Subject: Lamp supply for our mask aligners

We rebuild and service mask aligners for small chip laboratories, and we need a bench power supply for their mercury short-arc lamp. It should hold either the lamp's power or the light at one of two sensors steady to within 2%. We would take about 200 a year.

The lamp takes up to 500 W direct current, at up to 10 A or 80 V, all day. Before it strikes, the lamp house needs at least 120 V, even on low mains. Mains is 110 or 220 V, 50/60 Hz, give or take 10%.

It stands on a shelf under the aligner: at most 300 mm wide, 170 high and 480 deep without the mating plugs, and no more than 20 kg. The room is at 15 to 35 °C. Operators wear gloves and wipe the unit with dilute isopropanol, so no control should need more than 5 N, and liquid must not creep in round the ones used daily. Each sensor channel is matched to a light meter from the front after a lamp change. Protection is IP20.

Existing leads must fit: an IEC 60320 C13 mains lead, a D-sub 9 for the sensors, two M12 interlock leads, and the lamp house's circular plug with four poles and earth, whose socket has an M20 x 1.5 panel thread. If the cooling interlock opens, the lamp must go out, even if a power semiconductor has failed short. Our technicians want to take off either end panel without a soldering iron.

We aim to pay about €1,800 a unit, with no more than €15,000 of tooling in all.

The maker is an ordinary instrument firm. It has machining, sheet-metal and assembly shops, and buys in mouldings, castings of every kind, profiles, circuit boards, coils, springs, printing, plating and painting.

# The design

**1. What the brief asks of the circuit**

- The lamp circuit carries 10 A continuously, at 50 V for 500 W. A lamp at 80 V takes 6.25 A.
- Low mains is 99 V on the 110 V setting, high mains 121 V. The first sets the striking voltage, the second the flux in the iron.
- With an estimated 110 W of losses the unit draws 610 W. That heat must leave a closed, wiped case in a 35 °C room.
- At 200 a year and €15,000 of tooling, no piece may need an expensive die.

**2. From mains to arc: a mains transformer and a chopper**

A linear regulator loses at once. With its supply sagged to 120 V and the lamp at 50 V and 10 A, it burns 70 x 10 = 700 W. A converter straight off the mains would save several kilograms, but costs more development and interference testing than 200 units a year can carry, and 20 kg is allowed. I choose a 50/60 Hz transformer, a bridge, a reservoir capacitor and a 17 kHz chopper with a choke.

The transformer has two 118-turn primaries, switched in series or parallel, and 114 secondary turns. At 99 V the reservoir reaches 99 x 114/118 x 1.41 - 2 = 133 V before the lamp strikes. At 121 V it reaches about 163 V, so the capacitor is rated 250 V and the transistor 300 V.

**3. The transformer sets height and mass**

The core is EI 150, 68 mm thick. A 50 x 68 mm centre leg with 95% iron gives 121 / (4.44 x 50 x 118 x 0.00323) = 1.43 T at high mains.

EI 120 would be smaller. With the same iron area and turns, the copper is about 600 mm², and its window leaves about 16 x 50.5 mm for it after insulation. That is a fill of 0.74, when round wire packed in a square grid reaches only 0.785 without enamel. It won't wind.

The core stands upright on folded steel frames. Its top is 139 mm above the bench, 9 mm under the cover.

**4. A choke that carries 10 A without saturating**

Sixty turns on an EI 84 core drive flux across a 0.8 mm spacer twice, so the flux is 4π x 10⁻⁷ x 60 x 10 / 0.0016 = 0.47 T. The inductance is about 2.5 mH. The ripple at a 150 V bus is at most 150 x 0.25 / (17,000 x 0.0025) = 0.9 A peak to peak. The laminations are 0.2 mm thick to limit eddy currents, and the frames are aluminium so as not to bridge the gap magnetically.

**5. Getting 110 W out**

A sealed case has about 0.42 m² of skin. At 10 W/m²K it would run 26 K above the room, 61 °C to the touch, with hotter air inside. An 80 mm fan moving an estimated 30 m³/h warms the air by only 110 / (1.2 x 1,005 x 0.0083) = 11 K.

- Air enters through 36 slots, 40 x 3 mm, in the front half of the cover's sides. It passes the transformer and leaves through the rear plate.
- The heat sink stands 11 mm ahead of the fan. Its fins hang down towards the tray, which closes the channels.
- Transistor, diode and bridge have insulated bases and terminals of one height, so one power board screws onto all twelve terminals. This keeps the high-current paths short.

**6. Putting the lamp out when a semiconductor has shorted**

Stopping the chopper isn't enough if its transistor has shorted. A relay between secondary and bridge is therefore fed through the cooling loop and an 85 °C thermostat on the sink. When either opens, the supply to the arc is cut, provided that the relay's contacts haven't welded; the check below says what that still needs.

**7. A front that can be wiped**

Seven separate push-buttons would mean seven gaps to seal. Touch sensors give a gloved finger no click. I use snap domes under one embossed polyester film, on a contact board bonded to the front plate. The film is unbroken over keys and mode lamps; the digits show through a filter bonded behind it. The domes are 7 mm, 1 N types with 0.3 mm of travel, because the film adds its own stiffness.

The mains rocker snaps into the bare plate. Left like that, its edge would be an open gap with mains behind it, so a silicone boot covers frame and rocker. The frame alone would need a keypad opening of 30 x 31 mm; this one is 36 x 37 mm, so that the boot's 35 mm wide flange also lies on the plate. Round the 30 mm wide hollow for the frame it leaves (35 - 30) / 2 = 2.5 mm on every side, bonded with silicone adhesive. The boot rises 7.1 mm, and its 6.5 mm deep hollow clears the rocker's 5.9 mm. The price is that a new switch needs a new boot.

Two slotted potentiometer shafts match the sensor channels.

**8. A case from two channels and two equal ends**

A plain folded box would leave sheet edges at the front and controls standing proud. Instead, a tray and a cover, both folded to a U, butt against a cast bezel at each end. Each bezel's rim stands 11 mm beyond its plate. The tallest front control rises 8 mm and the interlock jumper plugs at the rear 10.5 mm, so all stay behind the rim.

The same bezel serves front and rear: one pattern, 400 castings a year. A die-casting tool could take the whole tooling budget, and milling from solid would start from a block of about 3.7 kg. Sand casting wins.

Tray and cover have 0.5 mm of play at the spigots and between each other, for scatter in the bends and for paint.

**9. Panels that unplug**

Soldered ends are made before a panel goes in. Only plugs, push-on blades, lugs and screw terminals join it to the chassis, and they are reached from above. Tray, cover and both plates each have an earth stud. The bezels have none: their earth path, now only through painted joints and screws, must be worked out before release. The cover's earth lead is long enough for it to stand beside the case.

**How the pieces are made**

- Bezels: A356, sand-cast, with draft and 1.5 mm of stock on the seats; milled, tapped, powder-coated.
- Tray and cover: 5052-H32, 2.5 and 1.5 mm, punched, folded, powder-coated; earth points masked.
- Front and rear plates: 2.5 mm 5052-H32, laser-cut, black anodised.
- Keypad: PET overlay printed on its back, formed and routed; spacer and filter cut from film.
- Cores: standard EI laminations, which need no tool of ours.
- Coils: copper wire wound on glass-cloth tubes between pressboard cheeks, varnished.
- Circuit boards: FR4, etched, drilled, soldered and tested.
- Frames and capacitor clamps: laser-cut and folded; the steel ones zinc-plated.
- Heat sink: 6063-T6 profile, sawn, drilled, tapped, anodised.
- Bought: fan, filtered inlet, selector, rocker and its silicone boot, sockets, capacitors, semiconductors, potentiometers, fasteners.

**Order of assembly**

1. Press nuts, studs and standoffs into the tray before it is powder-coated. Fit feet, clamps, capacitors and shunt, and solder the shunt's wires while they can be reached.
2. Build choke and transformer; screw them down.
3. Screw the devices to the sink, the sink to the tray, and the power board onto the devices.
4. Fit the control board, then both bezels.
5. Complete the rear panel on the bench and attach it; then the front panel, whose boot is bonded on once the rocker has snapped in.
6. Connect the harnesses from above, calibrate, and close the cover.

**Check against the brief**

The model doesn't yet include one change required below: it still lacks the charging resistor with its second relay.

- Steady within 2%: to be tested.
- 500 W, 10 A, 80 V all day: sized for it. The choke wire runs at 3.2 A/mm² and the shunt, a 50 W type, at 10 W. Temperatures are to be tested in a room at 35 °C, the brief's upper limit; I estimate the sink below 70 °C.
- 120 V before striking: met, 133 V at low mains.
- 110 or 220 V, ±10%: met by the selector, with mains fuses changed to suit; flux 1.43 T at worst.
- Size: met, 260.2 x 152 x 419 mm; the cover's screw heads set the width.
- Mass: met, 17.5 kg. The core alone is over 7 kg, the price of the simple circuit.
- 5 N at the controls: to be tested. I estimate 2.5 to 4 N at the keys; the film's stiffness is the uncertain part. At the rocker the boot adds to the switch's own force, and I have no estimate for the two together.
- Wiping: daily keys covered by unbroken film, the rocker by a boot bonded to the plate over 2.5 mm all round, which leaves no open edge. The bond is to be tested for leaks.
- Matching from the front: met, one shaft per channel. Only friction holds the setting; if a test shows that wiping turns a shaft, it needs a locking bush.
- IP20: met; the widest slots, under the tray's cable-tie bridges, are 5 mm, against a 12.5 mm probe.
- Existing leads: not yet shown. The five rear sockets are of the types named, with the M20 x 1.5 thread, but the lamp plug's make and the pin assignment of each lead but the mains lead must still be asked of the buyer.
- Lamp out on an open cooling loop: missed until the relay's inrush is limited. The relay cuts the supply, which is to be tested, but its margin is thin: I estimate 153 A of inrush on a warm restart, against a 165 A rating. Welded contacts would leave the lamp burning uncooled, so before release a charging resistor in series with the relay must limit the inrush, bridged by a second relay only while the reservoir is full. Still to be worked out are the resistor, which takes 0.5 x 0.0024 x 163² = 32 J at each charge; the second relay's switching voltage, which must lie below the 120 V of the loaded supply; how the chopper is kept off until that relay has closed; and room for both on the power board.
- Panels off without soldering: met.
- €1,800 and €15,000 of tooling: not costed. Both need quotes, including those for the casting pattern, the heat sink's extrusion die and the forming tools of keypad and tie bridges. Sand casting, one bezel for both ends, stock laminations and plainly cut and folded sheet work serve them.

design.py (build123d, millimetres) builds the pieces and their assembly, and ends with product, the parts list, where each made piece names the folder of its shop programs. Its other words: bodies: what moves as one, the first standing still; joins: how the copies of a body hold; joints: a tree, each at 0 in the pose drawn; holds_by: the pair that keeps a setting, or hand, or load; stops: copies that meet at the end of a range; order: each copy with the way it comes from, and how far; show: about six seconds of the product at work; in_place: wound, tied or threaded where it sits; yearly: how many are made in a year; spec: the ratings, loads, sizes and flows of such a product; harnesses: wires and cables with their ends, holds and runs, cut to length. Part 1 of 2:

FILE: design.py
"""Constant intensity supply for the mercury arc lamp of a mask aligner: 500 W, 150 V open circuit, 10 A."""
from collections import namedtuple
from math import copysign, radians, tan

from build123d import *


WIDTH, HEIGHT, DEPTH = 260, 152, 419
CLEAR = {3: 3.4, 4: 4.5, 5: 5.5, 6: 6.6}
CLINCH = {3: (4.2, 6.3, 1.5), 4: (5.4, 7.9, 2), 5: (6.4, 8.7, 2)}  # shank, body, height
NUTS = {3: (5.5, 2.4), 4: (7, 3.2), 6: (10, 5.2), 6.35: (8, 2), 16: (19, 3), 20: (24, 3)}  # across flats, height
TOOTHED = {4: (4.3, 8, 0.5), 5: (5.3, 10, 0.6), 6.35: (6.6, 11, 0.5)}  # lock washers: bore, outside, thickness
PLAIN, WAVE = {4: (4.3, 9, 0.8), 6: (6.4, 12, 1.6)}, (4.3, 9, 0.5)  # washers likewise
SUNK_HEAD, SUNK_L, STANDOFF_D, STUD_D, STUD_L, BOARD_T, LUG_T = 7.5, 10, 4.2, 4, 15, 1.6, 0.8
ON, UNDER = (Align.CENTER, Align.CENTER, Align.MIN), (Align.CENTER, Align.CENTER, Align.MAX)


def corners(wide, high, at=(0, 0)):
    return [(at[0] + i * wide / 2, at[1] + j * high / 2) for i in (-1, 1) for j in (-1, 1)]


def shifted(points, *origins):
    return [(x + u, y + v) for x, y in origins for u, v in points]


# Bezel: z points out of the case, from the shoulder that cover and tray butt against
BEZEL_H, BEZEL_R, BEZEL_DEPTH, RIM = 146, 11, 22, 2.5
OUTER_SLOPE, INNER_SLOPE, DRAFT, STOCK = 8, 11, 2, 1.5
SEAT, SEAT_Z = (245, 131, 3.5), 8.5
SPIGOT, SPIGOT_L = (244, 137, 5), 14
OPENING, BOSS, BOSS_THREAD = (232, 127.6), 14, 10
PANEL_SCREWS = corners(231.5, 101.5)
MID_Z, SHOULDER_Y = HEIGHT - BEZEL_H / 2, DEPTH / 2 - BEZEL_DEPTH

# Cover and tray
CASE_L = 2 * SHOULDER_Y - 0.8
CASE_PLAY = 0.5  # between spigot, tray and cover, for the bends' scatter and the powder coat
COVER_T, COVER_R, COVER_EDGE_Z = 1.5, 3.5, 16
TRAY_T, TRAY_R, TRAY_EDGE_Z = 2.5, 3, 76
FLOOR, WALL_X = MID_Z - SPIGOT[1] / 2 - CASE_PLAY, SPIGOT[0] / 2 + CASE_PLAY
TRAY_W = 2 * (WALL_X + TRAY_T)
COVER_W, COVER_TOP = TRAY_W + 2 * (CASE_PLAY + COVER_T), MID_Z + SPIGOT[1] / 2 + CASE_PLAY + COVER_T
COVER_SLOT = (6, CLEAR[4])
COVER_SCREWS = [(y, 30) for y in (-162, 0, 162)]  # y, z
BEZEL_SCREW_Z = (42, 66)
BEZEL_SCREWS = [(end * (SHOULDER_Y - SPIGOT_L / 2), z) for end in (-1, 1) for z in BEZEL_SCREW_Z]
VENT, VENT_AT, VENT_PITCH, VENT_COUNT = (40, 3), (-80, 108), 8, 18  # air inlets in both sides
FEET, FOOT_RECESS = corners(180, 320), 4
TIE_BRIDGE = (26, 5, 4.5)
FLOOR_TIES = [(-48, y) for y in (-40, 14, 70, 125)]
MAINS_TIES, PRIMARY_TIE = [(y, 46) for y in (-115, -15, 60)], (88, 64)  # y, z
WALL_TIES = [*MAINS_TIES, PRIMARY_TIE]
FLOOR_EARTHS = [(102, y) for y in (95, -135, 135, -100)] + [(-92, 92)]  # inlet, both plates, cover, lamp circuit
FRONT_EARTH, COVER_EARTH = (80, -35), (-162, 92)
REAR_EARTHS = [(-78, -52), (76, -52)]  # plate and starter socket

# Front panel: x and y from its middle, z out from the face of the plate
PLATE, PLATE_T = (244.4, 130.4, 3.5), 2.5
CONTACT_T, SPACER_T, OVERLAY_T = 0.8, 0.2, 0.254
KEYPAD_T = CONTACT_T + SPACER_T + OVERLAY_T
KEY, KEY_R, KEY_RISE = 12.7, 2.5, 0.8
MODE_PITCH, MODE_X, MODE_Y, ARROW_X, ARROW_PITCH, SELECT_X, POWER_X = 27, -1, -23, -64.5, 20, 55, 92
MODE_KEYS = [(MODE_X + i * MODE_PITCH, MODE_Y) for i in (-1, 0, 1)]
KEYS = dict(zip(("UP", "DOWN", "CP", "CI1", "CI2", "DS", "START"),
                [(ARROW_X, MODE_Y + ARROW_PITCH), (ARROW_X, MODE_Y), *MODE_KEYS, (SELECT_X, 0), (POWER_X, 0)]))
DOME_D, DOME_T, CROWN_D, KEY_TRAVEL = 7, 0.1, 2, 0.3  # a light, short dome: 2.5 to 4 N together with the film
LAMP_OFFSET, LAMP_WINDOW, WINDOW_RISE = 4, 1.6, 0.3
MODE_LAMPS = [(x + LAMP_OFFSET, y + LAMP_OFFSET) for x, y in MODE_KEYS]
DISPLAY_AT, DIGIT, DIGIT_PITCH, DIGIT_WINDOW = (-3.5, 0), (12.7, 19, 8), 15.24, (11.7, 17.7)
DIGITS = [(DISPLAY_AT[0] + (i - 1.5) * DIGIT_PITCH, DISPLAY_AT[1]) for i in range(4)]
DISPLAY_CUT, FILTER = (60, 20.5), (66, 26)
STATUS_LAMPS, LEGEND = [(x, 21) for x, _ in DIGITS], (11, 5)  # dead-front legends, dark until lit
POT_Y, POT_SHAFT, POT_L = -58.5, (3.2, 10.5), 18
POTS, BUSH_D, BUSH_L = [(x, POT_Y) for x, _ in MODE_KEYS[1:]], 6.35, 8.5  # 1/4-32 UNEF bushes
RELIEF_D, RELIEF_Y = 14, POT_Y + 1  # milled in the bezel to clear the potentiometers
ROCKER_AT, ROCKER_FRAME, PADDLE, ROCKER_TILT, PIVOT_Z = (POWER_X, 29.5), (29, 30, 2), (22.5, 19), 11, -1
ROCKER_BODY = (26, 26, 22)
BOOT_ROOM, BOOT_FLANGE, BOOT_WALL = (30, 31, 6.5), (35, 36, 1), 0.6  # silicone, over frame and rocker
TAB = (6.3, 0.8, 9)  # IEC 61210 blade
ROCKER_TABS = corners(14, 12)
DISPLAY_BOARD, DISPLAY_POSTS, DISPLAY_POST_L = (92, 72), corners(82, 62), 8
TAIL_AT, TAIL_SLOT = (-70, -42), (28, 12)

# Rear panel, as seen from behind
FAN_AT, FAN, FAN_HUB, FAN_HOLES = (-22, -21), (80, 80, 25), (15, 4), corners(71.5, 71.5)  # 80 mm fan frame
FAN_SCREWS = shifted(FAN_HOLES, FAN_AT)
GRILLE_RADII, GRILLE_SLOT, GRILLE_SPOKE = (15, 22, 29, 36), 4.4, 4
INLET_AT, INLET_BODY = (-95, -18), (28, 44, 48)  # IEC 60320 C14
INLET_TABS = {"L": (-7, 8), "N": (7, 8), "PE": (0, -12)}
SELECTOR_AT, SELECTOR_BODY, SELECTOR_THROW = (-82, 36), (34, 20, 16), 6
SELECTOR_TABS = [(x, y) for x in (11, 0, -11) for y in (-5.5, 5.5)]  # a pair for the supply and for each primary
STARTER_AT, STARTER_D = (90, -28), 20  # M20 x 1.5 mounting thread
INTERLOCKS, INTERLOCK_D = [(58, -4), (58, -32)], 16  # M12 A-coded sockets with an M16 x 1.5 mounting thread
SOCKET_FLANGE, SOCKET_L, SOCKET_FLAT = 4, 14, 1.2  # a flat on the thread keeps each socket from turning
SENSOR_AT, DSUB_CUT, DSUB_PITCH, DSUB_FLANGE, DSUB_L = (88, 2), (19.6, 11.2), 25, 1, 7  # D-sub 9, IEC 60807-3
DSUB_POSTS, DSUB_HOLE = [(SENSOR_AT[0] + i * DSUB_PITCH / 2, SENSOR_AT[1]) for i in (-1, 1)], 3.2
REAR_BOARD_AT, REAR_BOARD, REAR_POST_L = (22, 41), (160, 36), 10
REAR_POSTS = [(x, y) for x in (-75, 0, 75) for y in (-13, 13)]
TO220_TAB, TO220_REACH, DRIVER_HOLE = 3, 16, 7  # the legs turn up this far from the screw, which is reached through the board
REGULATOR_AT = (14, 9)  # on the rear board, seen from inside
TO220_LEGS, LEG_HOLE = [(x, -TO220_REACH) for x in (-2.54, 0, 2.54)], 1.1
REGULATOR_LEGS = shifted(TO220_LEGS, REGULATOR_AT)
REGULATOR_NUT = (REAR_BOARD_AT[0] - REGULATOR_AT[0], REAR_BOARD_AT[1] + REGULATOR_AT[1])
REAR_STANDOFFS = shifted(REAR_POSTS, REAR_BOARD_AT)

# Transformer and choke on scrapless EI laminations (IEC 60740)
Core = namedtuple("Core", "tongue stack gap bolt bolt_l screw foot layers")
MAINS = Core(50, 68, 0, 6, 90, 5, 28, dict(tube=1.5, primary=8, barrier=1, secondary=8, wrap=0.5, control=1.5))
CHOKE = Core(28, 30, 0.8, 4, 45, 4, 19, dict(tube=1.5, winding=10))
FRAME_T, FRAME_R, CHEEK_T, COIL_PLAY, CONTROL_COIL_H = 2, 2, 1.5, 0.5, 20
CORE_Z = FRAME_T + FRAME_R
MARGIN = 3  # pressboard rings at both ends of each primary half and of the secondary: 7 of creepage round the barrier
PRIMARY_H = (1.5 * MAINS.tongue - COIL_PLAY - 2 * CHEEK_T - 3 * MARGIN) / 2
MARGINS = [CHEEK_T + i * (MARGIN + PRIMARY_H) for i in range(3)]
CUT_OUT = (20, 4, 8)  # lies on the outer wrap, between the control windings
COLLAR_T, COLLAR_WALL = 1.5, 0.8  # shoulder washers keep bolts and frames from forming a shorted turn
PRIMARY_OUT, SECONDARY_OUT, CONTROL_COILS = (12, MAINS.stack / 2 + 6.5), (-12, MAINS.stack / 2 + 15), (12, 42)
LEAD_SLOT = (20, 5)
MAINS_PLACE, CHOKE_PLACE = Pos(33, -17, FLOOR), Pos(-85.5, -38, FLOOR) * Rot(Z=90)

# Power stage
SINK_AT, SINK, SINK_BASE, SINK_LEG, SINK_FOOT = (-FAN_AT[0], 115), (100, 90, 60), 8, 4, 12
FIN, FIN_PITCH, FIN_COUNT, FIN_GAP, SINK_R = 2.5, 10.5, 8, 2, 1
SINK_FEET = corners(SINK[0] + SINK_FOOT, 66)
TRANSISTOR_AT, DIODE_AT, BRIDGE_AT = MODULES = [(0, 23), (0, -23), (3 * FIN_PITCH, -23)]  # the screws come out between fins
THERMOSTAT_AT, POWER_POSTS = (4 * FIN_PITCH, 40), [(-4 * FIN_PITCH, y) for y in (-34, 38)]
THERMOSTAT_REACH = 14.5  # its legs turn up close to the case, so that they reach through the power board
THERMOSTAT_BENDS = [(x, -THERMOSTAT_REACH) for x, _ in TO220_LEGS[::2]]
THERMOSTAT_LEGS = shifted(THERMOSTAT_BENDS, THERMOSTAT_AT)
MODULE, MODULE_HOLES, MODULE_POSTS = (25.4, 38, 12), [(0, -15.1), (0, 15.1)], corners(12.75, 15.05)  # SOT-227
MODULE_EAR, TERMINAL_DEPTH, TERMINALS = 2, 7.5, shifted(MODULE_POSTS, *MODULES)
SINK_TAPS = {4: shifted(MODULE_HOLES, *MODULES), 3: [THERMOSTAT_AT, *POWER_POSTS]}
POWER_BOARD, SINK_UNDER_BOARD = (130, 110), (8, 6)
Can = namedtuple("Can", "d high pitch y")
RESERVOIR, SMOOTHING, CAN_POST = Can(63.5, 105, 28.6, 48), Can(35, 80, 12.7, 122), 4
CLAMP_W, CLAMP_T, CLAMP_R, CLAMP_EAR, CLAMP_HOLE, CLAMP_GAP, CLAMP_Z = 24, 1, 1, 17, 9.5, 2.5, 58
SHUNT_AT, SHUNT, SHUNT_HOLES, SHUNT_EAR = (-70, 122), (16, 50, 16), [(10.7, -19.85), (-10.7, 19.85)], 2.5
CONTROL_AT, CONTROL_BOARD, CONTROL_POST_L = (-10, -125), (190, 80), 10
CONTROL_POSTS = [(x, y) for x in (-90, 0, 90) for y in (-35, 35)]

# Places
TURN, FLIP = Rot(Z=180), Rot(Y=180)
BEZEL_PLACE = Pos(0, -SHOULDER_Y, MID_Z) * Rot(X=90)
FRONT = BEZEL_PLACE * Pos(Z=SEAT_Z + PLATE_T)
REAR = TURN * FRONT
DISPLAY_PLACE = FRONT * Pos(Z=-DISPLAY_POST_L)
DECK = Pos(Z=FLOOR)
SINK_PLACE, SHUNT_PLACE = DECK * Pos(SINK_AT), DECK * Pos(SHUNT_AT)
REAR_BOARD_PLACE = REAR * Pos(*REAR_BOARD_AT, -REAR_POST_L) * FLIP
REGULATOR_PLACE = REAR * Pos(*REGULATOR_NUT, -PLATE_T) * FLIP
SINK_TOP = SINK_PLACE * Pos(Z=SINK[2])
POWER_PLACE = SINK_TOP * Pos(-SINK_UNDER_BOARD[0], -SINK_UNDER_BOARD[1], MODULE[2])
CONTROL_PLACE = DECK * Pos(*CONTROL_AT, CONTROL_POST_L - TRAY_T)


def spots(place, points, z=0, turn=Rot()):
    return [place * Pos(x, y, z) * turn for x, y in points]


def on_walls(x, points, sides=(-1, 1), turn=Rot()):
    """Places on the side walls, with z pointing outward."""
    return [Pos(side * x, y, z) * Rot(Y=90 * side) * turn for side in sides for y, z in points]


def core_bolts(core):
    """x and height of the four bolts through a core."""
    return corners(2.5 * core.tongue, 2 * core.tongue + core.gap, (0, CORE_Z + 1.25 * core.tongue + core.gap / 2))


def core_feet(core):
    return corners(2 * core.tongue, core.stack + 2 * core.foot - 3 * core.screw)


def coil_span(core):
    """Foot and length of the winding tube."""
    return CORE_Z + core.tongue / 2, 1.5 * core.tongue - COIL_PLAY


def coil_reach(core):
    return core.stack / 2 + COIL_PLAY + sum(core.layers.values())


def can_place(can):
    return DECK * Pos(can.d / 2 + CLAMP_T - WALL_X, can.y)


CUT_OUT_PLACE = MAINS_PLACE * Pos(0, coil_reach(MAINS) - MAINS.layers["control"] + CUT_OUT[1] / 2, CORE_Z + 1.25 * MAINS.tongue)
CLAMP_STUDS = [(can.y + can.d / 2 + CLAMP_HOLE, CLAMP_Z) for can in (RESERVOIR, SMOOTHING)]
EARTHS = [*[(place, TRAY_T) for place in spots(DECK, FLOOR_EARTHS)],  # inner face and thickness of the sheet
          (FRONT * Pos(*FRONT_EARTH, -PLATE_T) * FLIP, PLATE_T), *[(place, PLATE_T) for place in spots(REAR, REAR_EARTHS, -PLATE_T, FLIP)],
          (*on_walls(COVER_W / 2 - COVER_T, [COVER_EARTH], [1], FLIP), COVER_T)]
FLOOR_NUTS = {3: spots(SHUNT_PLACE, SHUNT_HOLES, -TRAY_T, FLIP), 5: spots(MAINS_PLACE, core_feet(MAINS), -TRAY_T, FLIP),
              4: spots(SINK_PLACE, SINK_FEET, -TRAY_T, FLIP) + spots(CHOKE_PLACE, core_feet(CHOKE), -TRAY_T, FLIP)}


# ---------------------------------------------------------------- case
def bezel_casting():
    """The bezel as cast, with stock on seat, shoulder and spigot."""
    flare = tan(radians(OUTER_SLOPE))
    with BuildSketch(Plane.XY.offset(-STOCK)) as opening:
        Rectangle(*OPENING)
        with Locations(PANEL_SCREWS):
            Rectangle(BOSS, BOSS, mode=Mode.SUBTRACT)
        fillet(opening.vertices(), 2.9)
    with BuildPart() as casting:
        with BuildSketch(Plane.XY.offset(-STOCK)):
            RectangleRounded(WIDTH, BEZEL_H, BEZEL_R)
            offset(amount=STOCK * flare)
        extrude(amount=BEZEL_DEPTH + STOCK, taper=OUTER_SLOPE)
        with BuildSketch(Plane.XY.offset(-STOCK)):
            RectangleRounded(*SPIGOT)
            offset(amount=STOCK + 0.5)
        extrude(amount=-SPIGOT_L, taper=DRAFT)
        fillet(casting.faces().filter_by(Plane.XY).sort_by(Axis.Z)[1].inner_wires()[0].edges(), 2)
        with BuildSketch(Plane.XY.offset(BEZEL_DEPTH)):
            RectangleRounded(WIDTH, BEZEL_H, BEZEL_R)
            offset(amount=-BEZEL_DEPTH * flare - RIM)
        extrude(amount=SEAT_Z + STOCK - BEZEL_DEPTH, taper=INNER_SLOPE, mode=Mode.SUBTRACT)
        fillet(casting.faces().filter_by(Plane.XY).sort_by(Axis.Z)[-2].edges(), 2)
        extrude(opening.sketch, amount=BEZEL_DEPTH, both=True, taper=-DRAFT, mode=Mode.SUBTRACT)
    return casting.part


def make_bezel():
    with BuildPart() as bezel:
        add(bezel_casting())
        split(bisect_by=Plane.XY.offset(-SPIGOT_L))
        with BuildSketch():
            Rectangle(2 * WIDTH, 2 * BEZEL_H)
            RectangleRounded(*SPIGOT, mode=Mode.SUBTRACT)
        extrude(amount=-SPIGOT_L, mode=Mode.SUBTRACT)
        with BuildSketch(Plane.XY.offset(SEAT_Z)):
            RectangleRounded(*SEAT)
        extrude(amount=BEZEL_DEPTH, mode=Mode.SUBTRACT)
        with BuildSketch(), Locations((MODE_X + MODE_PITCH / 2, RELIEF_Y)):
            SlotCenterToCenter(MODE_PITCH, RELIEF_D)
        extrude(amount=SPIGOT_L, both=True, mode=Mode.SUBTRACT)
        with Locations(spots(Pos(), PANEL_SCREWS, SEAT_Z)):
            Hole(2, BOSS_THREAD)
        with Locations(on_walls(SPIGOT[0] / 2, [(z - MID_Z, -SPIGOT_L / 2) for z in BEZEL_SCREW_Z])):
            Hole(2, BOSS_THREAD)
    return bezel.part


def channel(wide, web_z, edge_z, thick, radius):
    """A sheet folded to a U along the case, with the outside of its web at web_z."""
    with BuildPart() as folded:
        with BuildSketch(Plane.XZ):
            with Locations((0, edge_z)):
                RectangleRounded(wide, 2 * abs(web_z - edge_z), radius + thick)
            offset(amount=-thick, mode=Mode.SUBTRACT)
        extrude(amount=CASE_L / 2, both=True)
        split(bisect_by=Plane.XY.offset(edge_z), keep=Keep.TOP if web_z > edge_z else Keep.BOTTOM)
    return folded.part


def make_cover():
    with BuildPart() as cover:
        add(channel(COVER_W, COVER_TOP, COVER_EDGE_Z, COVER_T, COVER_R))
        with BuildSketch(Plane.YZ):
            with Locations(COVER_SCREWS):
                SlotOverall(*COVER_SLOT, rotation=90)
            with Locations(VENT_AT), GridLocations(VENT_PITCH, 0, VENT_COUNT, 1):
                SlotOverall(*VENT, rotation=90)
        extrude(amount=WIDTH, both=True, mode=Mode.SUBTRACT)
        with Locations(on_walls(COVER_W / 2, [COVER_EARTH], [1])):
            Hole(STUD_D / 2, COVER_T)
    return cover.part


def floor_holes():
    """Diameter, x and y of each hole in the tray's floor."""
    nuts = [(CLINCH[m][0], at.position.X, at.position.Y) for m, places in FLOOR_NUTS.items() for at in places]
    posts = [(STANDOFF_D, CONTROL_AT[0] + x, CONTROL_AT[1] + y) for x, y in CONTROL_POSTS]
    return nuts + posts + [(CLINCH[4][0], *foot) for foot in FEET] + [(STUD_D, *at) for at in FLOOR_EARTHS]


def make_tray():
    long, wide, high = TIE_BRIDGE
    middle = [(-long / 2, 0), (high - long / 2, high), (long / 2 - high, high), (long / 2, 0)]
    mitre = TRAY_T / 2 * tan(radians(45 / 2))
    with BuildPart() as bridge:
        with BuildSketch(Plane.XZ):
            Polygon(*[(x - copysign(mitre, x), z - TRAY_T) for x, z in middle], (long / 2 + mitre, -TRAY_T),
                    *[(x + copysign(mitre, x), z) for x, z in reversed(middle)], (-long / 2 - mitre, -TRAY_T), align=None)
        extrude(amount=wide / 2, both=True)
    with BuildPart() as tray:
        add(channel(TRAY_W, FLOOR - TRAY_T, TRAY_EDGE_Z, TRAY_T, TRAY_R))
        with BuildSketch(Plane(DECK)):
            for d, x, y in floor_holes():
                with Locations((x, y)):
                    Circle(d / 2)
        extrude(amount=-TRAY_T, mode=Mode.SUBTRACT)
        with Locations(on_walls(TRAY_W / 2, COVER_SCREWS)):
            Hole(CLINCH[4][0] / 2, TRAY_T)
        with Locations(on_walls(TRAY_W / 2, CLAMP_STUDS, [-1])):
            Hole(STUD_D / 2, TRAY_T)
        with Locations(on_walls(TRAY_W / 2, BEZEL_SCREWS)):
            CounterSinkHole(CLEAR[4] / 2, SUNK_HEAD / 2, TRAY_T, 90)
        with Locations(spots(DECK, FLOOR_TIES, 0, Rot(Z=90)) + on_walls(WALL_X, WALL_TIES, [1], FLIP * Rot(Z=90))):
            Box(long, wide, TRAY_T, align=UNDER, mode=Mode.SUBTRACT)
            add(bridge.part)
    return tray.part


def plate(cut_outs):
    with BuildPart() as panel:
        with BuildSketch():
            RectangleRounded(*PLATE)
            add(cut_outs, mode=Mode.SUBTRACT)
        extrude(amount=-PLATE_T)
        with Locations(PANEL_SCREWS):
            CounterSinkHole(CLEAR[4] / 2, SUNK_HEAD / 2, PLATE_T, 90)
    return panel.part


def flatted(d):
    with BuildSketch() as section:
        Circle(d / 2)
        split(bisect_by=Plane.XZ.offset(SOCKET_FLAT - d / 2))
    return section.sketch


def make_rear_plate():
    with BuildSketch() as cuts:
        with Locations(FAN_AT):
            for r in reversed(GRILLE_RADII):
                Circle(r + GRILLE_SLOT / 2)
                Circle(r - GRILLE_SLOT / 2, mode=Mode.SUBTRACT)
            for angle in (45, -45):
                Rectangle(FAN[0], GRILLE_SPOKE, angle, mode=Mode.SUBTRACT)
        for at, body in ((INLET_AT, INLET_BODY), (SELECTOR_AT, SELECTOR_BODY)):
            with Locations(at):
                Rectangle(body[0] + 0.3, body[1] + 0.3)
        with Locations(SENSOR_AT):
            RectangleRounded(*DSUB_CUT, 2.5)
        for d, points in ((STARTER_D, [STARTER_AT]), (INTERLOCK_D, INTERLOCKS)):
            with Locations(points):
                add(flatted(d + 0.3))
        for d, points in ((CLEAR[4], FAN_SCREWS), (STUD_D, REAR_EARTHS), (STANDOFF_D, REAR_STANDOFFS),
                          (DSUB_HOLE, DSUB_POSTS), (CLINCH[3][0], [REGULATOR_NUT])):
            with Locations(points):
                Circle(d / 2)
    return plate(cuts.sketch)


# ---------------------------------------------------------------- front panel
def control_holes(rocker, play):
    """The openings for rocker and potentiometers."""
    with BuildSketch() as cuts:
        with Locations(ROCKER_AT):
            RectangleRounded(rocker[0] + play, rocker[1] + play, 1)
        with Locations(POTS):
            Circle(CLEAR[6] / 2)
    return cuts.sketch


def make_front_plate():
    with BuildSketch() as cuts:
        add(control_holes(ROCKER_BODY, 0.3))
        for at, size in ((DISPLAY_AT, DISPLAY_CUT), (TAIL_AT, TAIL_SLOT)):
            with Locations(at):
                RectangleRounded(*size, 1)
        for d, points in ((CLEAR[4], MODE_LAMPS + STATUS_LAMPS), (STANDOFF_D, DISPLAY_POSTS), (STUD_D, [FRONT_EARTH])):
            with Locations(points):
                Circle(d / 2)
    return plate(cuts.sketch)


def keypad_layer(cut_outs, thick):
    with BuildPart() as layer:
        with BuildSketch():
            RectangleRounded(*PLATE)
            add([control_holes(BOOT_FLANGE, 1), cut_outs], mode=Mode.SUBTRACT)  # rocker and boot sit on the bare plate
            with Locations(PANEL_SCREWS):
                Circle(SUNK_HEAD / 2 + 0.15, mode=Mode.SUBTRACT)
        extrude(amount=thick)
    return layer.part


def light_openings(wide, high):
    with BuildSketch() as cuts:
        with Locations(DISPLAY_AT):
            RectangleRounded(wide, high, 1)
        with Locations(STATUS_LAMPS):
            RectangleRounded(*LEGEND, 1)
        with Locations(MODE_LAMPS):
            Circle(LAMP_WINDOW / 2)
    return cuts.sketch


def make_contact_board():
    return keypad_layer(light_openings(*DISPLAY_CUT), CONTACT_T)


def make_key_spacer():
    with BuildSketch() as cuts:
        add(light_openings(FILTER[0] + 0.4, FILTER[1] + 0.4))
        with Locations(*KEYS.values()):
            Circle(DOME_D / 2 + 0.15)
        for key, outlet in (("DOWN", KEYS["UP"]), ("UP", (DISPLAY_AT[0], KEYS["UP"][1])), ("START", DISPLAY_AT)):
            SlotCenterPoint((Vector(KEYS[key]) + Vector(outlet)) / 2, outlet, 1)  # air channel
    return keypad_layer(cuts.sketch, SPACER_T)


def key_pillows(z):
    """The embossed keys and lamp windows: their inside at z = 0, their outside one film higher."""
    with BuildPart() as pillows:
        with BuildSketch(Plane.XY.offset(z)), Locations(*KEYS.values()):
            RectangleRounded(KEY + 2 * (z - OVERLAY_T), KEY + 2 * (z - OVERLAY_T), KEY_R + z - OVERLAY_T)
        extrude(amount=KEY_RISE, taper=15)
        with BuildSketch(Plane.XY.offset(z + KEY_RISE)), Locations(MODE_LAMPS):
            Circle(LAMP_WINDOW / 2 + z)
        extrude(amount=WINDOW_RISE, taper=15)
    return pillows.part


def overlay_blank():
    with BuildSketch() as windows, Locations(DIGITS):
        RectangleRounded(*DIGIT_WINDOW, 0.8)  # routed, with round corners
    return keypad_layer(windows.sketch, OVERLAY_T)


def make_overlay():
    """Clear matt film, unbroken over keys and lamps. The black is ink on its back, left clear at the mode lamps and
    translucent at the legends. It is cut away at the digits, which show sharp through the glossy filter bonded behind."""
    with BuildPart() as overlay:
        add([overlay_blank(), key_pillows(OVERLAY_T)])
        add(key_pillows(0), mode=Mode.SUBTRACT)
    return overlay.part


def slab(size, thick, screws=(), *holes):
    """A plate with M3 clearance holes, and others given as diameter and places."""
    with BuildPart() as flat:
        with BuildSketch():
            RectangleRounded(*size, 1)
            for d, points in ((3.2, screws), *holes):
                for at in points:
                    with Locations(at):
                        Circle(d / 2, mode=Mode.SUBTRACT)
        extrude(amount=thick)
    return flat.part


def make_red_filter():
    return slab(FILTER, SPACER_T)


def make_display_board():
    return slab(DISPLAY_BOARD, BOARD_T, DISPLAY_POSTS)


def make_control_board():
    return slab(CONTROL_BOARD, BOARD_T, CONTROL_POSTS)


def make_rear_board():
    return slab(REAR_BOARD, BOARD_T, REAR_POSTS, (DRIVER_HOLE, [REGULATOR_AT]), (LEG_HOLE, REGULATOR_LEGS))


def over_sink(*points):
    """Places on the heat sink, as seen on the power board."""
    return shifted(points, SINK_UNDER_BOARD)


def make_power_board():
    return slab(POWER_BOARD, BOARD_T, over_sink(*POWER_POSTS), (CLEAR[4], over_sink(*TERMINALS)),
                (DRIVER_HOLE, over_sink(THERMOSTAT_AT)), (LEG_HOLE, over_sink(*THERMOSTAT_LEGS)))


# ---------------------------------------------------------------- transformer and choke
def laminations(core, low, high):
    a = core.tongue
    with BuildPart() as pack:
        with BuildSketch(Plane.XZ):
            with Locations((0, CORE_Z + low)):
                Rectangle(3 * a, high, align=(Align.CENTER, Align.MIN))
            with Locations((0, CORE_Z + 1.25 * a)), GridLocations(1.5 * a, 0, 2, 1):
                Rectangle(a / 2, 1.5 * a, mode=Mode.SUBTRACT)
            with Locations(core_bolts(core)):
                Circle(CLEAR[core.bolt] / 2, mode=Mode.SUBTRACT)
        extrude(amount=core.stack / 2, both=True)
    return pack.part


def make_transformer_core():
    """E and I sheets, laced into the finished coil from above and below in turn, so that every joint is lapped."""
    return laminations(MAINS, 0, 2.5 * MAINS.tongue)


def make_choke_core():
    return laminations(CHOKE, 0, 2 * CHOKE.tongue)


def make_choke_yoke():
    return laminations(CHOKE, 2 * CHOKE.tongue + CHOKE.gap, CHOKE.tongue / 2)


def make_gap_spacer():
    with BuildPart() as spacer:
        Box(3 * CHOKE.tongue, CHOKE.stack, CHOKE.gap, align=ON)
    return spacer.part


def frame_face(core):
    """The upright of a clamp frame, from the end of its bend."""
    a = core.tongue
    with BuildSketch() as face:
        with Locations((0, CORE_Z)):
            Rectangle(3 * a, 2.5 * a + core.gap, align=(Align.CENTER, Align.MIN))
        fillet(face.vertices().group_by(Axis.Y)[-1], 3)
        with Locations((0, CORE_Z + 1.25 * a)):
            RectangleRounded(2 * a + 2, 1.5 * a + 2, 2, mode=Mode.SUBTRACT)
        with Locations(core_bolts(core)):
            Circle(core.bolt / 2 + COLLAR_WALL + 0.2, mode=Mode.SUBTRACT)
    return face.sketch


def make_frame(core):
    with BuildPart() as frame:
        with BuildSketch(Plane.YZ):
            with Locations((-core.stack / 2 - CORE_Z, CORE_Z)):
                Circle(CORE_Z)
                Circle(FRAME_R, mode=Mode.SUBTRACT)
                Rectangle(CORE_Z, CORE_Z, align=(Align.MIN, Align.MAX), mode=Mode.INTERSECT)
            with Locations((-core.stack / 2 - CORE_Z, 0)):
                Rectangle(core.foot - CORE_Z, FRAME_T, align=(Align.MAX, Align.MIN))
        extrude(amount=1.5 * core.tongue, both=True)
        with BuildSketch(Plane.XZ.offset(core.stack / 2)):
            add(frame_face(core))
        extrude(amount=FRAME_T)
        with Locations(spots(Pos(), core_feet(core), FRAME_T)):
            Hole(CLEAR[core.screw] / 2, FRAME_T)
    return frame.part


def ring(core, inside, build, high):
    """A sleeve round the centre leg, starting this far outside the bore of the tube."""
    with BuildPart() as sleeve:
        with BuildSketch():
            for grow, mode in ((inside + build, Mode.ADD), (inside, Mode.SUBTRACT)):
                over = 2 * (COIL_PLAY + grow)
                RectangleRounded(core.tongue + over, core.stack + over, 1 + grow, mode=mode)
        extrude(amount=high)
    return sleeve.part


def make_layer(core, name, length=None):
    """One layer of a coil, from cheek to cheek unless it has a length of its own."""
    inside = sum(list(core.layers.values())[:list(core.layers).index(name)])
    return ring(core, inside, core.layers[name], length or coil_span(core)[1] - 2 * CHEEK_T * (name != "tube"))


def make_margin(winding, leads):
    """A ring of a winding's full build that holds its end turns back, open where the sleeved leads cross it."""
    with BuildPart() as margin:
        add(make_layer(MAINS, winding, MARGIN))
        with Locations(leads):
            Box(LEAD_SLOT[0], 2 * MAINS.layers[winding], MARGIN, align=ON, mode=Mode.SUBTRACT)
    return margin.part


def make_cheek(core):
    with BuildPart() as cheek:
        add(ring(core, core.layers["tube"], core.tongue / 2 - core.layers["tube"] - 2 * COIL_PLAY, CHEEK_T))
        if core is MAINS:
            with BuildSketch(), Locations(PRIMARY_OUT, SECONDARY_OUT):
                SlotOverall(*LEAD_SLOT)
            extrude(amount=CHEEK_T, mode=Mode.SUBTRACT)
    return cheek.part


# ---------------------------------------------------------------- power stage
def make_heat_sink():
    wide, _, high = SINK
    with BuildPart() as sink:
        with BuildSketch(Plane.XZ) as section:
            Rectangle(wide, high, align=ON[1:])
            Rectangle(wide + 2 * SINK_FOOT, SINK_LEG, align=ON[1:])
            Rectangle(wide - 2 * SINK_LEG, high - SINK_BASE, align=ON[1:], mode=Mode.SUBTRACT)
            with Locations((0, FIN_GAP)), GridLocations(FIN_PITCH, 0, FIN_COUNT, 1):
                Rectangle(FIN, high - FIN_GAP, align=ON[1:])
            fillet(section.vertices(), SINK_R)
        extrude(amount=SINK[1] / 2, both=True)
        with Locations(spots(Pos(), SINK_FEET, SINK_LEG)):
            Hole(CLEAR[4] / 2, SINK_LEG)
        for m, points in SINK_TAPS.items():
            with Locations(spots(Pos(), points, SINK[2])):
                Hole(m / 2, SINK_BASE)
    return sink.part


def make_clamp(can):
    """A band round the can, whose two ears the nut draws together against the wall."""
    r = can.d / 2
    with BuildPart() as clamp:
        with BuildSketch() as section:
            for radius, mode in ((r + CLAMP_T, Mode.ADD), (r, Mode.SUBTRACT)):
                Circle(radius, mode=mode)
                Rectangle(radius, radius, align=(Align.MAX, Align.MIN), mode=mode)
            with Locations((CLAMP_GAP / 2 - r, r + CLAMP_EAR / 2)):
                Rectangle(CLAMP_GAP + 2 * CLAMP_T, CLAMP_EAR)
                Rectangle(CLAMP_GAP, CLAMP_EAR, mode=Mode.SUBTRACT)
            for step, radius in ((CLAMP_T, CLAMP_R), (0, CLAMP_R + CLAMP_T)):
                fillet(section.vertices().sort_by_distance((CLAMP_GAP - r + step, r + step))[0], radius)
        extrude(amount=CLAMP_W / 2, both=True)
        with Locations(Plane.YZ), Locations((r + CLAMP_HOLE, 0)):
            Hole(CLEAR[4] / 2)
    return clamp.part


# ---------------------------------------------------------------- bought units on the front panel
def snap_in(flange, body, grip, tabs, tab_angle=0):
    """A panel unit with barbs that catch behind a wall of this grip, and blades at its back."""
    with BuildPart() as unit:
        Box(*flange, align=ON)
        chamfer(unit.edges().group_by(Axis.Z)[-1], 0.7)
        with BuildSketch():
            RectangleRounded(*body[:2], 1)
        extrude(amount=-body[2])
        with BuildSketch(Plane.YZ), Locations((0, -grip)):
            Trapezoid(body[1] + 1.4, 5, 80, rotation=180, align=(Align.CENTER, Align.MIN))
        extrude(amount=4, both=True)
        with Locations(spots(Pos(), tabs, -body[2])):
            Box(*TAB, rotation=(0, 0, tab_angle), align=UNDER)
    return unit.part


def make_switch_body():
    with BuildPart() as body:
        add(snap_in(ROCKER_FRAME, ROCKER_BODY, PLATE_T, ROCKER_TABS))
        Box(PADDLE[0] + 1, PADDLE[1] + 2, 14, mode=Mode.SUBTRACT)
    return body.part


def make_rocker():
    half, waist = PADDLE[1] / 2, 3.6
    tip = waist + half * tan(radians(ROCKER_TILT))
    with BuildPart() as rocker:
        with BuildSketch(Plane.YZ) as side:
            Polygon((-half, -2.5), (half, -2.5), (half, tip), (0, waist), (-half, tip), align=None)
            fillet(side.vertices().group_by(Axis.Y)[-1], 0.6)
        extrude(amount=PADDLE[0] / 2, both=True)
        Cylinder(1.5, PADDLE[0] + 1, rotation=(0, 90, 0))
    return rocker.part


def make_power_boot():
    """A soft cap over frame and rocker, bonded to the plate by its flange."""
    wide, high, deep = BOOT_ROOM
    with BuildPart() as boot:
        with BuildSketch():
            RectangleRounded(*BOOT_FLANGE[:2], 1)
        extrude(amount=BOOT_FLANGE[2])
        for grow, mode in ((BOOT_WALL, Mode.ADD), (0, Mode.SUBTRACT)):
            with BuildSketch():
                RectangleRounded(wide + 2 * grow, high + 2 * grow, 1 + grow)
            extrude(amount=deep + grow, mode=mode)
    return boot.part


def make_potentiometer():
    with BuildPart() as pot:
        Cylinder(4.75, POT_L, align=UNDER)
        Cylinder(BUSH_D / 2, BUSH_L, align=ON)
        Cylinder(POT_SHAFT[0] / 2, BUSH_L, align=ON, mode=Mode.SUBTRACT)
        with Locations((0, 0, -POT_L)), GridLocations(2.54, 0, 3, 1):
            Box(1, 0.4, 3, align=UNDER)
    return pot.part


def make_pot_shaft():
    with BuildPart() as shaft:
        Cylinder(POT_SHAFT[0] / 2 - 0.03, POT_SHAFT[1], align=ON)
        with Locations(shaft.faces().sort_by(Axis.Z)[-1]):
            Box(0.7, POT_SHAFT[0], 2, mode=Mode.SUBTRACT)
    return shaft.part


def make_dome():
    with BuildPart() as dome:
        with BuildSketch(Plane.XZ):
            with BuildLine():
                top, under = (TangentArc((CROWN_D / 2, KEY_TRAVEL + z), (DOME_D / 2, z), tangent=(1, 0)) for z in (DOME_T, 0))
                Line(top @ 0, under @ 0)
                Line(top @ 1, under @ 1)
            make_face()
        revolve()
    return dome.part


def make_dome_crown():
    """The middle of the dome with its actuator pip, which snaps down onto the centre contact."""
    with BuildPart() as crown:
        Cylinder(CROWN_D / 2, SPACER_T + KEY_RISE - KEY_TRAVEL, align=ON)
    return crown.part


def make_digit():
    slant, bar = 8, 5.4
    lean = bar * tan(radians(slant))
    with BuildPart() as digit:
        Box(*DIGIT, align=ON)
        with BuildSketch(Plane.XY.offset(DIGIT[2])):
            with Locations([(i * lean, i * bar) for i in (-1, 0, 1)]):
                SlotOverall(bar - 0.7, 0.9)
            with Locations([(x + y * lean / bar, y) for x, y in corners(bar, bar)]):
                SlotOverall(bar - 0.7, 0.9, rotation=90 - slant)
            with Locations((4.2, -bar)):
                Circle(0.55)
        extrude(amount=-0.3, mode=Mode.SUBTRACT)
    return digit.part


def make_led():
    with BuildPart() as led:
        Cylinder(1.5, 5.15, align=ON)
        fillet(led.edges().sort_by(Axis.Z)[-1], 1.4)
        Cylinder(1.9, 1, align=ON)
    return led.part


# ---------------------------------------------------------------- bought units at the rear and inside
def make_inlet():
    with BuildPart() as inlet:
        add(snap_in((INLET_BODY[0] + 4, INLET_BODY[1] + 4, 3), INLET_BODY, PLATE_T, INLET_TABS.values()))
        with BuildSketch(Plane.XY.offset(3)) as mouth:
            with Locations((0, 8)):
                Rectangle(24.5, 16.5)
            chamfer(mouth.vertices().group_by(Axis.Y)[-1], 5)
        extrude(amount=-17, mode=Mode.SUBTRACT)
        with Locations((-7, 6, -14), (7, 6, -14)):
            Box(2, 4, 12, align=ON)
        with Locations((0, 10, -14)):
            Box(2, 4, 15, align=ON)  # the earth pin leads
        with Locations((0, -12, 3)):
            Box(24, 13, 1.5, align=ON)  # fuse drawer
    return inlet.part


def make_selector():
    with BuildPart() as selector:
        add(snap_in((SELECTOR_BODY[0] + 4, SELECTOR_BODY[1] + 4, 2), SELECTOR_BODY, PLATE_T, SELECTOR_TABS, 90))
        Box(12 + SELECTOR_THROW, 8.2, 8, mode=Mode.SUBTRACT)
    return selector.part


def make_selector_slide():
    with BuildPart() as slide:
        with Locations((0, 0, -4)):
            Box(12, 8, 5.5, align=ON)
        Box(1.2, 6, 2, align=ON, mode=Mode.SUBTRACT)
    return slide.part


def make_socket(d, poles):
    with BuildPart() as socket:
        Cylinder(d / 2 + 2, SOCKET_FLANGE, align=ON)
        extrude(flatted(d), amount=-SOCKET_L)
        with BuildSketch(Plane.XY.offset(SOCKET_FLANGE)):
            Circle(d / 2 - 2)
            Circle(d / 2 - 4, mode=Mode.SUBTRACT)
            with PolarLocations(d / 4 - 1.5, poles, 90 + 180 / poles):
                Circle(d / 8 - 1.5)
        extrude(amount=-8, mode=Mode.SUBTRACT)
    return socket.part


def make_jumper_plug():
    with BuildPart() as plug:
        Cylinder(7.5, 6.5, align=ON)
        chamfer(plug.edges().sort_by(Axis.Z)[-1], 1)
        Cylinder(6, 6.5, align=UNDER)
        Cylinder(4.2, 6.5, align=UNDER, mode=Mode.SUBTRACT)
    return plug.part


def make_sensor_socket():
    with BuildPart() as socket:
        add(slab((31, 12.5), DSUB_FLANGE, [(i * DSUB_PITCH / 2, 0) for i in (-1, 1)]))
        with BuildSketch():
            RectangleRounded(DSUB_CUT[0] - 0.4, DSUB_CUT[1] - 0.4, 2.5)
        extrude(amount=-DSUB_L)
        with BuildSketch(Plane.XY.offset(DSUB_FLANGE)) as shell:
            Trapezoid(17, 7.9, 80, rotation=180)
            fillet(shell.vertices(), 2)
            with Locations([(i * 1.37, 1.42 * (-1) ** i) for i in range(-4, 5)]):
                Circle(0.55, mode=Mode.SUBTRACT)
        extrude(amount=6)
    return socket.part


def make_post(high, bore):
    with BuildPart() as post:
        with BuildSketch():
            RegularPolygon(2.75, 6)
        extrude(amount=high)
        with Locations(post.faces().sort_by(Axis.Z)[-1]):
            Hole(bore / 2, 0.8 * high)
        Cylinder(1.5, 8, align=UNDER)
    return post.part


def make_to220(legs, high):
    """A TO-220 case screwed down flat, its legs turned up through a board at this height."""
    with BuildPart() as case:
        Box(10, 6.5, TO220_TAB, align=ON)
        Hole(1.6)
        with Locations((0, -8, 0)):
            Box(10, 9.5, 4.5, align=ON)
        with Locations(spots(Pos(), legs, 2.5)):
            Box(0.8, 4, 0.5, align=(Align.CENTER, Align.MIN, Align.MIN))
            Box(0.8, 0.5, high, align=ON)
    return case.part


def make_cut_out():
    with BuildPart() as cut_out:
        Box(*CUT_OUT)
        fillet(cut_out.edges().filter_by(Axis.X), 1)
    return cut_out.part


def make_fan():
    with BuildPart() as fan:
        with BuildSketch():
            RectangleRounded(*FAN[:2], 4)
            Circle(38, mode=Mode.SUBTRACT)
            with Locations(FAN_HOLES):
                Circle(CLEAR[4] / 2, mode=Mode.SUBTRACT)
        extrude(amount=-FAN[2])
        Cylinder(*FAN_HUB, align=UNDER)
        for angle in (45, -45):
            Box(78, 3, 3, rotation=(0, 0, angle), align=UNDER)
    return fan.part


def make_fan_rotor():
    with BuildPart() as rotor:
        Cylinder(FAN_HUB[0], 19, align=UNDER)
        with Locations((0, 0, -10)), PolarLocations(24, 7):
            Box(24, 20, 1.2, rotation=(40, 0, 0))
    return rotor.part


def terminal(m):
    """A terminal screw, with room for three lugs under its head."""
    with BuildPart() as screw:
        with Locations((0, 0, 3 * LUG_T)):
            add(make_pan_screw(m, 3 * LUG_T))
    return screw.part


def make_module():
    with BuildPart() as module:
        Box(*MODULE, align=ON)
        with Locations(spots(Pos(), MODULE_HOLES, MODULE_EAR)):
            Box(9, 9, MODULE[2], align=ON, mode=Mode.SUBTRACT)
            Hole(2.15)
        with Locations(spots(Pos(), MODULE_POSTS, MODULE[2])):
            Hole(2, TERMINAL_DEPTH)
    return module.part


def make_can(can):
    with BuildPart() as capacitor:
        Cylinder(can.d / 2, can.high, align=ON)
        fillet(capacitor.edges().filter_by(GeomType.CIRCLE), 2.5)
        with Locations((0, 0, can.high + CAN_POST)), GridLocations(0, can.pitch, 1, 2):
            Cylinder(4.5, CAN_POST, align=UNDER)
            add(terminal(5))
    return capacitor.part


def make_shunt():
    with BuildPart() as shunt:
        add(slab((29, SHUNT[1]), SHUNT_EAR, SHUNT_HOLES))
        with Locations((0, 0, SHUNT[2] / 2)):
            Box(SHUNT[0] - 1, *SHUNT[1:])
            Cylinder(1, SHUNT[1] + 20, rotation=(90, 0, 0))
    return shunt.part


def make_foot():
    with BuildPart() as foot:
        Cone(9, 11, FLOOR - TRAY_T, align=ON)
        with Locations(FLIP):
            CounterBoreHole(CLEAR[4] / 2, 4.75, FOOT_RECESS)
    return foot.part


# ---------------------------------------------------------------- standard parts
def cross_recess(m):
    with BuildPart() as cross:
        for plane in (Plane.XZ, Plane.YZ):
            with BuildSketch(plane):
                Trapezoid(1.1 * m, m / 2, 55, rotation=180, align=(Align.CENTER, Align.MIN))
            extrude(amount=m / 8, both=True)
    return cross.part


def make_pan_screw(m, length):
    head, high = {3: (5.6, 2.4), 4: (8, 3.1), 5: (9.5, 3.7)}[m]
    with BuildPart() as screw:
        Cylinder(head / 2, high, align=ON)
        fillet(screw.edges().sort_by(Axis.Z)[-1], 0.45 * high)
        Cylinder(m / 2, length, align=UNDER)
        with Locations((0, 0, high)):
            add(cross_recess(m), mode=Mode.SUBTRACT)
    return screw.part


def make_sunk_screw():
    with BuildPart() as screw:
        Cone(2, SUNK_HEAD / 2, SUNK_HEAD / 2 - 2, align=UNDER)
        Cylinder(2, SUNK_L, align=UNDER)
        add(cross_recess(4), mode=Mode.SUBTRACT)
    return screw.part


def make_bolt(core):
    with BuildPart() as bolt:
        Cylinder({4: 3.5, 6: 5}[core.bolt], core.bolt, align=ON)
        Cylinder(core.bolt / 2, core.bolt_l, align=UNDER)
        with BuildSketch(Plane.XY.offset(core.bolt)):
            RegularPolygon((core.bolt - 1) / 2, 6, major_radius=False)
        extrude(amount=-core.bolt / 2, mode=Mode.SUBTRACT)
    return bolt.part


def make_nut(m):
    flats, high = NUTS[m]
    with BuildPart() as nut:
        with BuildSketch():
            RegularPolygon(flats / 2, 6, major_radius=False)
            Circle(m / 2, mode=Mode.SUBTRACT)
        extrude(amount=high)
    return nut.part


def make_washer(bore, outside, high):
    with BuildPart() as washer:
        Cylinder(outside / 2, high, align=ON)
        Hole(bore / 2)
    return washer.part


def make_lock_washer(m):
    with BuildPart() as washer:
        add(make_washer(*TOOTHED[m]))
        with PolarLocations(0.6 * m, 10):
            Box(0.3 * m, m / 6, 2, mode=Mode.SUBTRACT)
    return washer.part


def make_shoulder_washer(m):
    with BuildPart() as washer:
        Cylinder(m + 1, COLLAR_T, align=ON)
        Cylinder(m / 2 + COLLAR_WALL, FRAME_T - 0.4, align=UNDER)
        Hole(m / 2 + 0.1)
    return washer.part


def make_lock_nut(m):
    with BuildPart() as nut:
        add([make_nut(m), make_washer(m, NUTS[m][0] - 0.8, m + 1)])
    return nut.part


def make_clinch_nut(m):
    shank, body, high = CLINCH[m]
    with BuildPart() as nut:
        Cylinder(body / 2, high, align=ON)
        Cylinder(shank / 2, 0.9, align=UNDER)
        Hole(m / 2)
    return nut.part


def make_stud():
    with BuildPart() as stud:
        Cylinder(STUD_D / 2, STUD_L, align=ON)
    return stud.part


def placed(piece, places):
    return [place * piece for place in places]


def on_coil(place, core, *heights):
    return [place * Pos(Z=coil_span(core)[0] + z) for z in heights]


def on_frame(place, core, out=0):
    return spots(place * Rot(X=90), core_bolts(core), core.stack / 2 + FRAME_T + out)


def on_frames(place, core, out=0):
    return on_frame(place, core, out) + on_frame(place * TURN, core, out)


def on_earths(z):
    return [place * Pos(Z=z) for place, _ in EARTHS]


if __name__ == "__main__":
    sunk, m3x6, m3x8, m4x8, m4x10 = make_sunk_screw(), *(make_pan_screw(*s) for s in ((3, 6), (3, 8), (4, 8), (4, 10)))
    m4_nut, m4_lock = make_nut(4), make_lock_nut(4)
    assembly = Compound(children=[
        Location() * make_tray(),  # Tray-1
        Location() * make_cover(),  # Cover-1
        *placed(make_bezel(), [BEZEL_PLACE, TURN * BEZEL_PLACE]),  # Bezel
        *placed(sunk, on_walls(TRAY_W / 2, BEZEL_SCREWS)),  # Bezel screw
        *placed(sunk, spots(FRONT, PANEL_SCREWS) + spots(REAR, PANEL_SCREWS)),  # Panel screw
        *placed(m4x8, on_walls(COVER_W / 2, COVER_SCREWS)),  # Cover screw
        *placed(make_clinch_nut(4), on_walls(WALL_X, COVER_SCREWS, turn=FLIP)),  # Wall nut
        *placed(make_clinch_nut(3), FLOOR_NUTS[3]),  # Floor nut M3
        *placed(make_clinch_nut(4), FLOOR_NUTS[4]),  # Floor nut M4
        *placed(make_clinch_nut(5), FLOOR_NUTS[5]),  # Floor nut M5
        *placed(make_clinch_nut(4), spots(DECK, FEET)),  # Foot nut
        *placed(make_foot(), spots(Pos(), FEET)),  # Foot
        *placed(m4x10, spots(Pos(), FEET, FOOT_RECESS, FLIP)),  # Foot screw
        *placed(make_stud(), [place * Pos(Z=-thick) for place, thick in EARTHS]),  # Earth stud
        *placed(m4_nut, on_earths(0)),  # Earth nut
        *placed(m4_lock, on_earths(NUTS[4][1] + LUG_T)),  # Lug nut

        FRONT * make_front_plate(),  # Front plate-1
        FRONT * make_contact_board(),  # Contact board-1
        FRONT * Pos(Z=CONTACT_T) * make_key_spacer(),  # Key spacer-1
        FRONT * Pos(*DISPLAY_AT, CONTACT_T) * make_red_filter(),  # Red filter-1
        *placed(make_dome(), spots(FRONT, KEYS.values(), CONTACT_T)),  # Snap dome
        *placed(make_dome_crown(), spots(FRONT, KEYS.values(), CONTACT_T + KEY_TRAVEL)),  # Dome crown
        FRONT * Pos(Z=CONTACT_T + SPACER_T) * make_overlay(),  # Overlay-1
        FRONT * Pos(ROCKER_AT) * make_switch_body(),  # Power switch-1
        FRONT * Pos(*ROCKER_AT, PIVOT_Z) * Rot(X=ROCKER_TILT) * make_rocker(),  # Rocker-1
        FRONT * Pos(ROCKER_AT) * make_power_boot(),  # Power boot-1
        *placed(make_potentiometer(), spots(FRONT, POTS, -PLATE_T)),  # Potentiometer
        *placed(make_pot_shaft(), spots(FRONT, POTS, -PLATE_T)),  # Calibration shaft
        *placed(make_lock_washer(BUSH_D), spots(FRONT, POTS, KEYPAD_T)),  # Lock washer
        *placed(make_nut(BUSH_D), spots(FRONT, POTS, KEYPAD_T + TOOTHED[BUSH_D][2])),  # Bush nut
        *placed(make_washer(3, STANDOFF_D, DISPLAY_POST_L), spots(FRONT, DISPLAY_POSTS, 0, FLIP)),  # Display standoff
        DISPLAY_PLACE * Pos(Z=-BOARD_T) * make_display_board(),  # Display board-1
        *placed(make_digit(), spots(DISPLAY_PLACE, DIGITS)),  # LED digit
        *placed(make_led(), spots(DISPLAY_PLACE, MODE_LAMPS + STATUS_LAMPS)),  # LED
        *placed(m3x6, spots(DISPLAY_PLACE, DISPLAY_POSTS, -BOARD_T, FLIP)),  # Display screw

        REAR * make_rear_plate(),  # Rear plate-1
        REAR * Pos(*FAN_AT, -PLATE_T) * make_fan(),  # Fan-1
        REAR * Pos(*FAN_AT, -PLATE_T - FAN_HUB[1]) * make_fan_rotor(),  # Fan rotor-1
        *placed(make_pan_screw(4, 35), spots(REAR, FAN_SCREWS)),  # Fan screw
        *placed(m4_lock, spots(REAR, FAN_SCREWS, -PLATE_T - FAN[2], FLIP)),  # Fan nut
        REAR * Pos(INLET_AT) * make_inlet(),  # Mains inlet-1
        REAR * Pos(SELECTOR_AT) * make_selector(),  # Voltage selector-1
        REAR * Pos(SELECTOR_AT) * Pos(X=SELECTOR_THROW / 2) * make_selector_slide(),  # Selector slide-1
        REAR * Pos(STARTER_AT) * make_socket(STARTER_D, 5),  # Starter socket-1
        REAR * Pos(*STARTER_AT, -PLATE_T) * FLIP * make_nut(STARTER_D),  # Starter nut-1
        *placed(make_socket(INTERLOCK_D, 4), spots(REAR, INTERLOCKS)),  # Interlock socket
        *placed(make_nut(INTERLOCK_D), spots(REAR, INTERLOCKS, -PLATE_T, FLIP)),  # Interlock nut
        *placed(make_jumper_plug(), spots(REAR, INTERLOCKS, SOCKET_FLANGE)),  # Jumper plug
        REAR * Pos(SENSOR_AT) * make_sensor_socket(),  # Sensor socket-1
        *placed(make_post(5, 2.8), spots(REAR, DSUB_POSTS, DSUB_FLANGE)),  # Jack post
        *placed(make_lock_nut(3), spots(REAR, DSUB_POSTS, -PLATE_T, FLIP * Rot(Z=90))),  # Jack nut
        REGULATOR_PLACE * make_to220(TO220_LEGS, REAR_POST_L - PLATE_T),  # Regulator-1
        REGULATOR_PLACE * Pos(Z=TO220_TAB) * m3x8,  # Regulator screw-1
        REAR * Pos(REGULATOR_NUT) * make_clinch_nut(3),  # Regulator nut-1
        *placed(make_washer(3, STANDOFF_D, REAR_POST_L), spots(REAR, REAR_STANDOFFS, 0, FLIP)),  # Rear standoff
        REAR_BOARD_PLACE * make_rear_board(),  # Rear board-1
        *placed(m3x6, spots(REAR_BOARD_PLACE, REAR_POSTS, BOARD_T)),  # Rear board screw

        MAINS_PLACE * make_transformer_core(),  # Transformer core-1
        *placed(make_layer(MAINS, "tube"), on_coil(MAINS_PLACE, MAINS, 0)),  # Transformer tube
        *placed(make_cheek(MAINS), on_coil(MAINS_PLACE, MAINS, 0, coil_span(MAINS)[1] - CHEEK_T)),  # Transformer cheek
        *placed(make_margin("primary", PRIMARY_OUT), on_coil(MAINS_PLACE, MAINS, *MARGINS)),  # Primary margin
        *placed(make_layer(MAINS, "primary", PRIMARY_H), on_coil(MAINS_PLACE * Pos(Z=MARGIN), MAINS, *MARGINS[:2])),  # Primary winding
        *placed(make_layer(MAINS, "barrier"), on_coil(MAINS_PLACE, MAINS, CHEEK_T)),  # Barrier

        *placed(make_margin("secondary", SECONDARY_OUT), on_coil(MAINS_PLACE, MAINS, *MARGINS[::2])),  # Secondary margin
        *placed(make_layer(MAINS, "secondary", 2 * PRIMARY_H + MARGIN), on_coil(MAINS_PLACE, MAINS, CHEEK_T + MARGIN)),  # Secondary winding
        *placed(make_layer(MAINS, "wrap"), on_coil(MAINS_PLACE, MAINS, CHEEK_T)),  # Outer wrap
        *placed(make_layer(MAINS, "control", CONTROL_COIL_H), on_coil(MAINS_PLACE, MAINS, *CONTROL_COILS)),  # Control winding
        CUT_OUT_PLACE * make_cut_out(),  # Thermal cut-out-1
        *placed(make_frame(MAINS), [MAINS_PLACE, MAINS_PLACE * TURN]),  # Transformer frame
        *placed(make_shoulder_washer(6), on_frames(MAINS_PLACE, MAINS)),  # Transformer bush
        *placed(make_washer(*PLAIN[6]), on_frames(MAINS_PLACE, MAINS, COLLAR_T)),  # Transformer bolt washer
        *placed(make_bolt(MAINS), on_frame(MAINS_PLACE, MAINS, COLLAR_T + PLAIN[6][2])),  # Transformer bolt
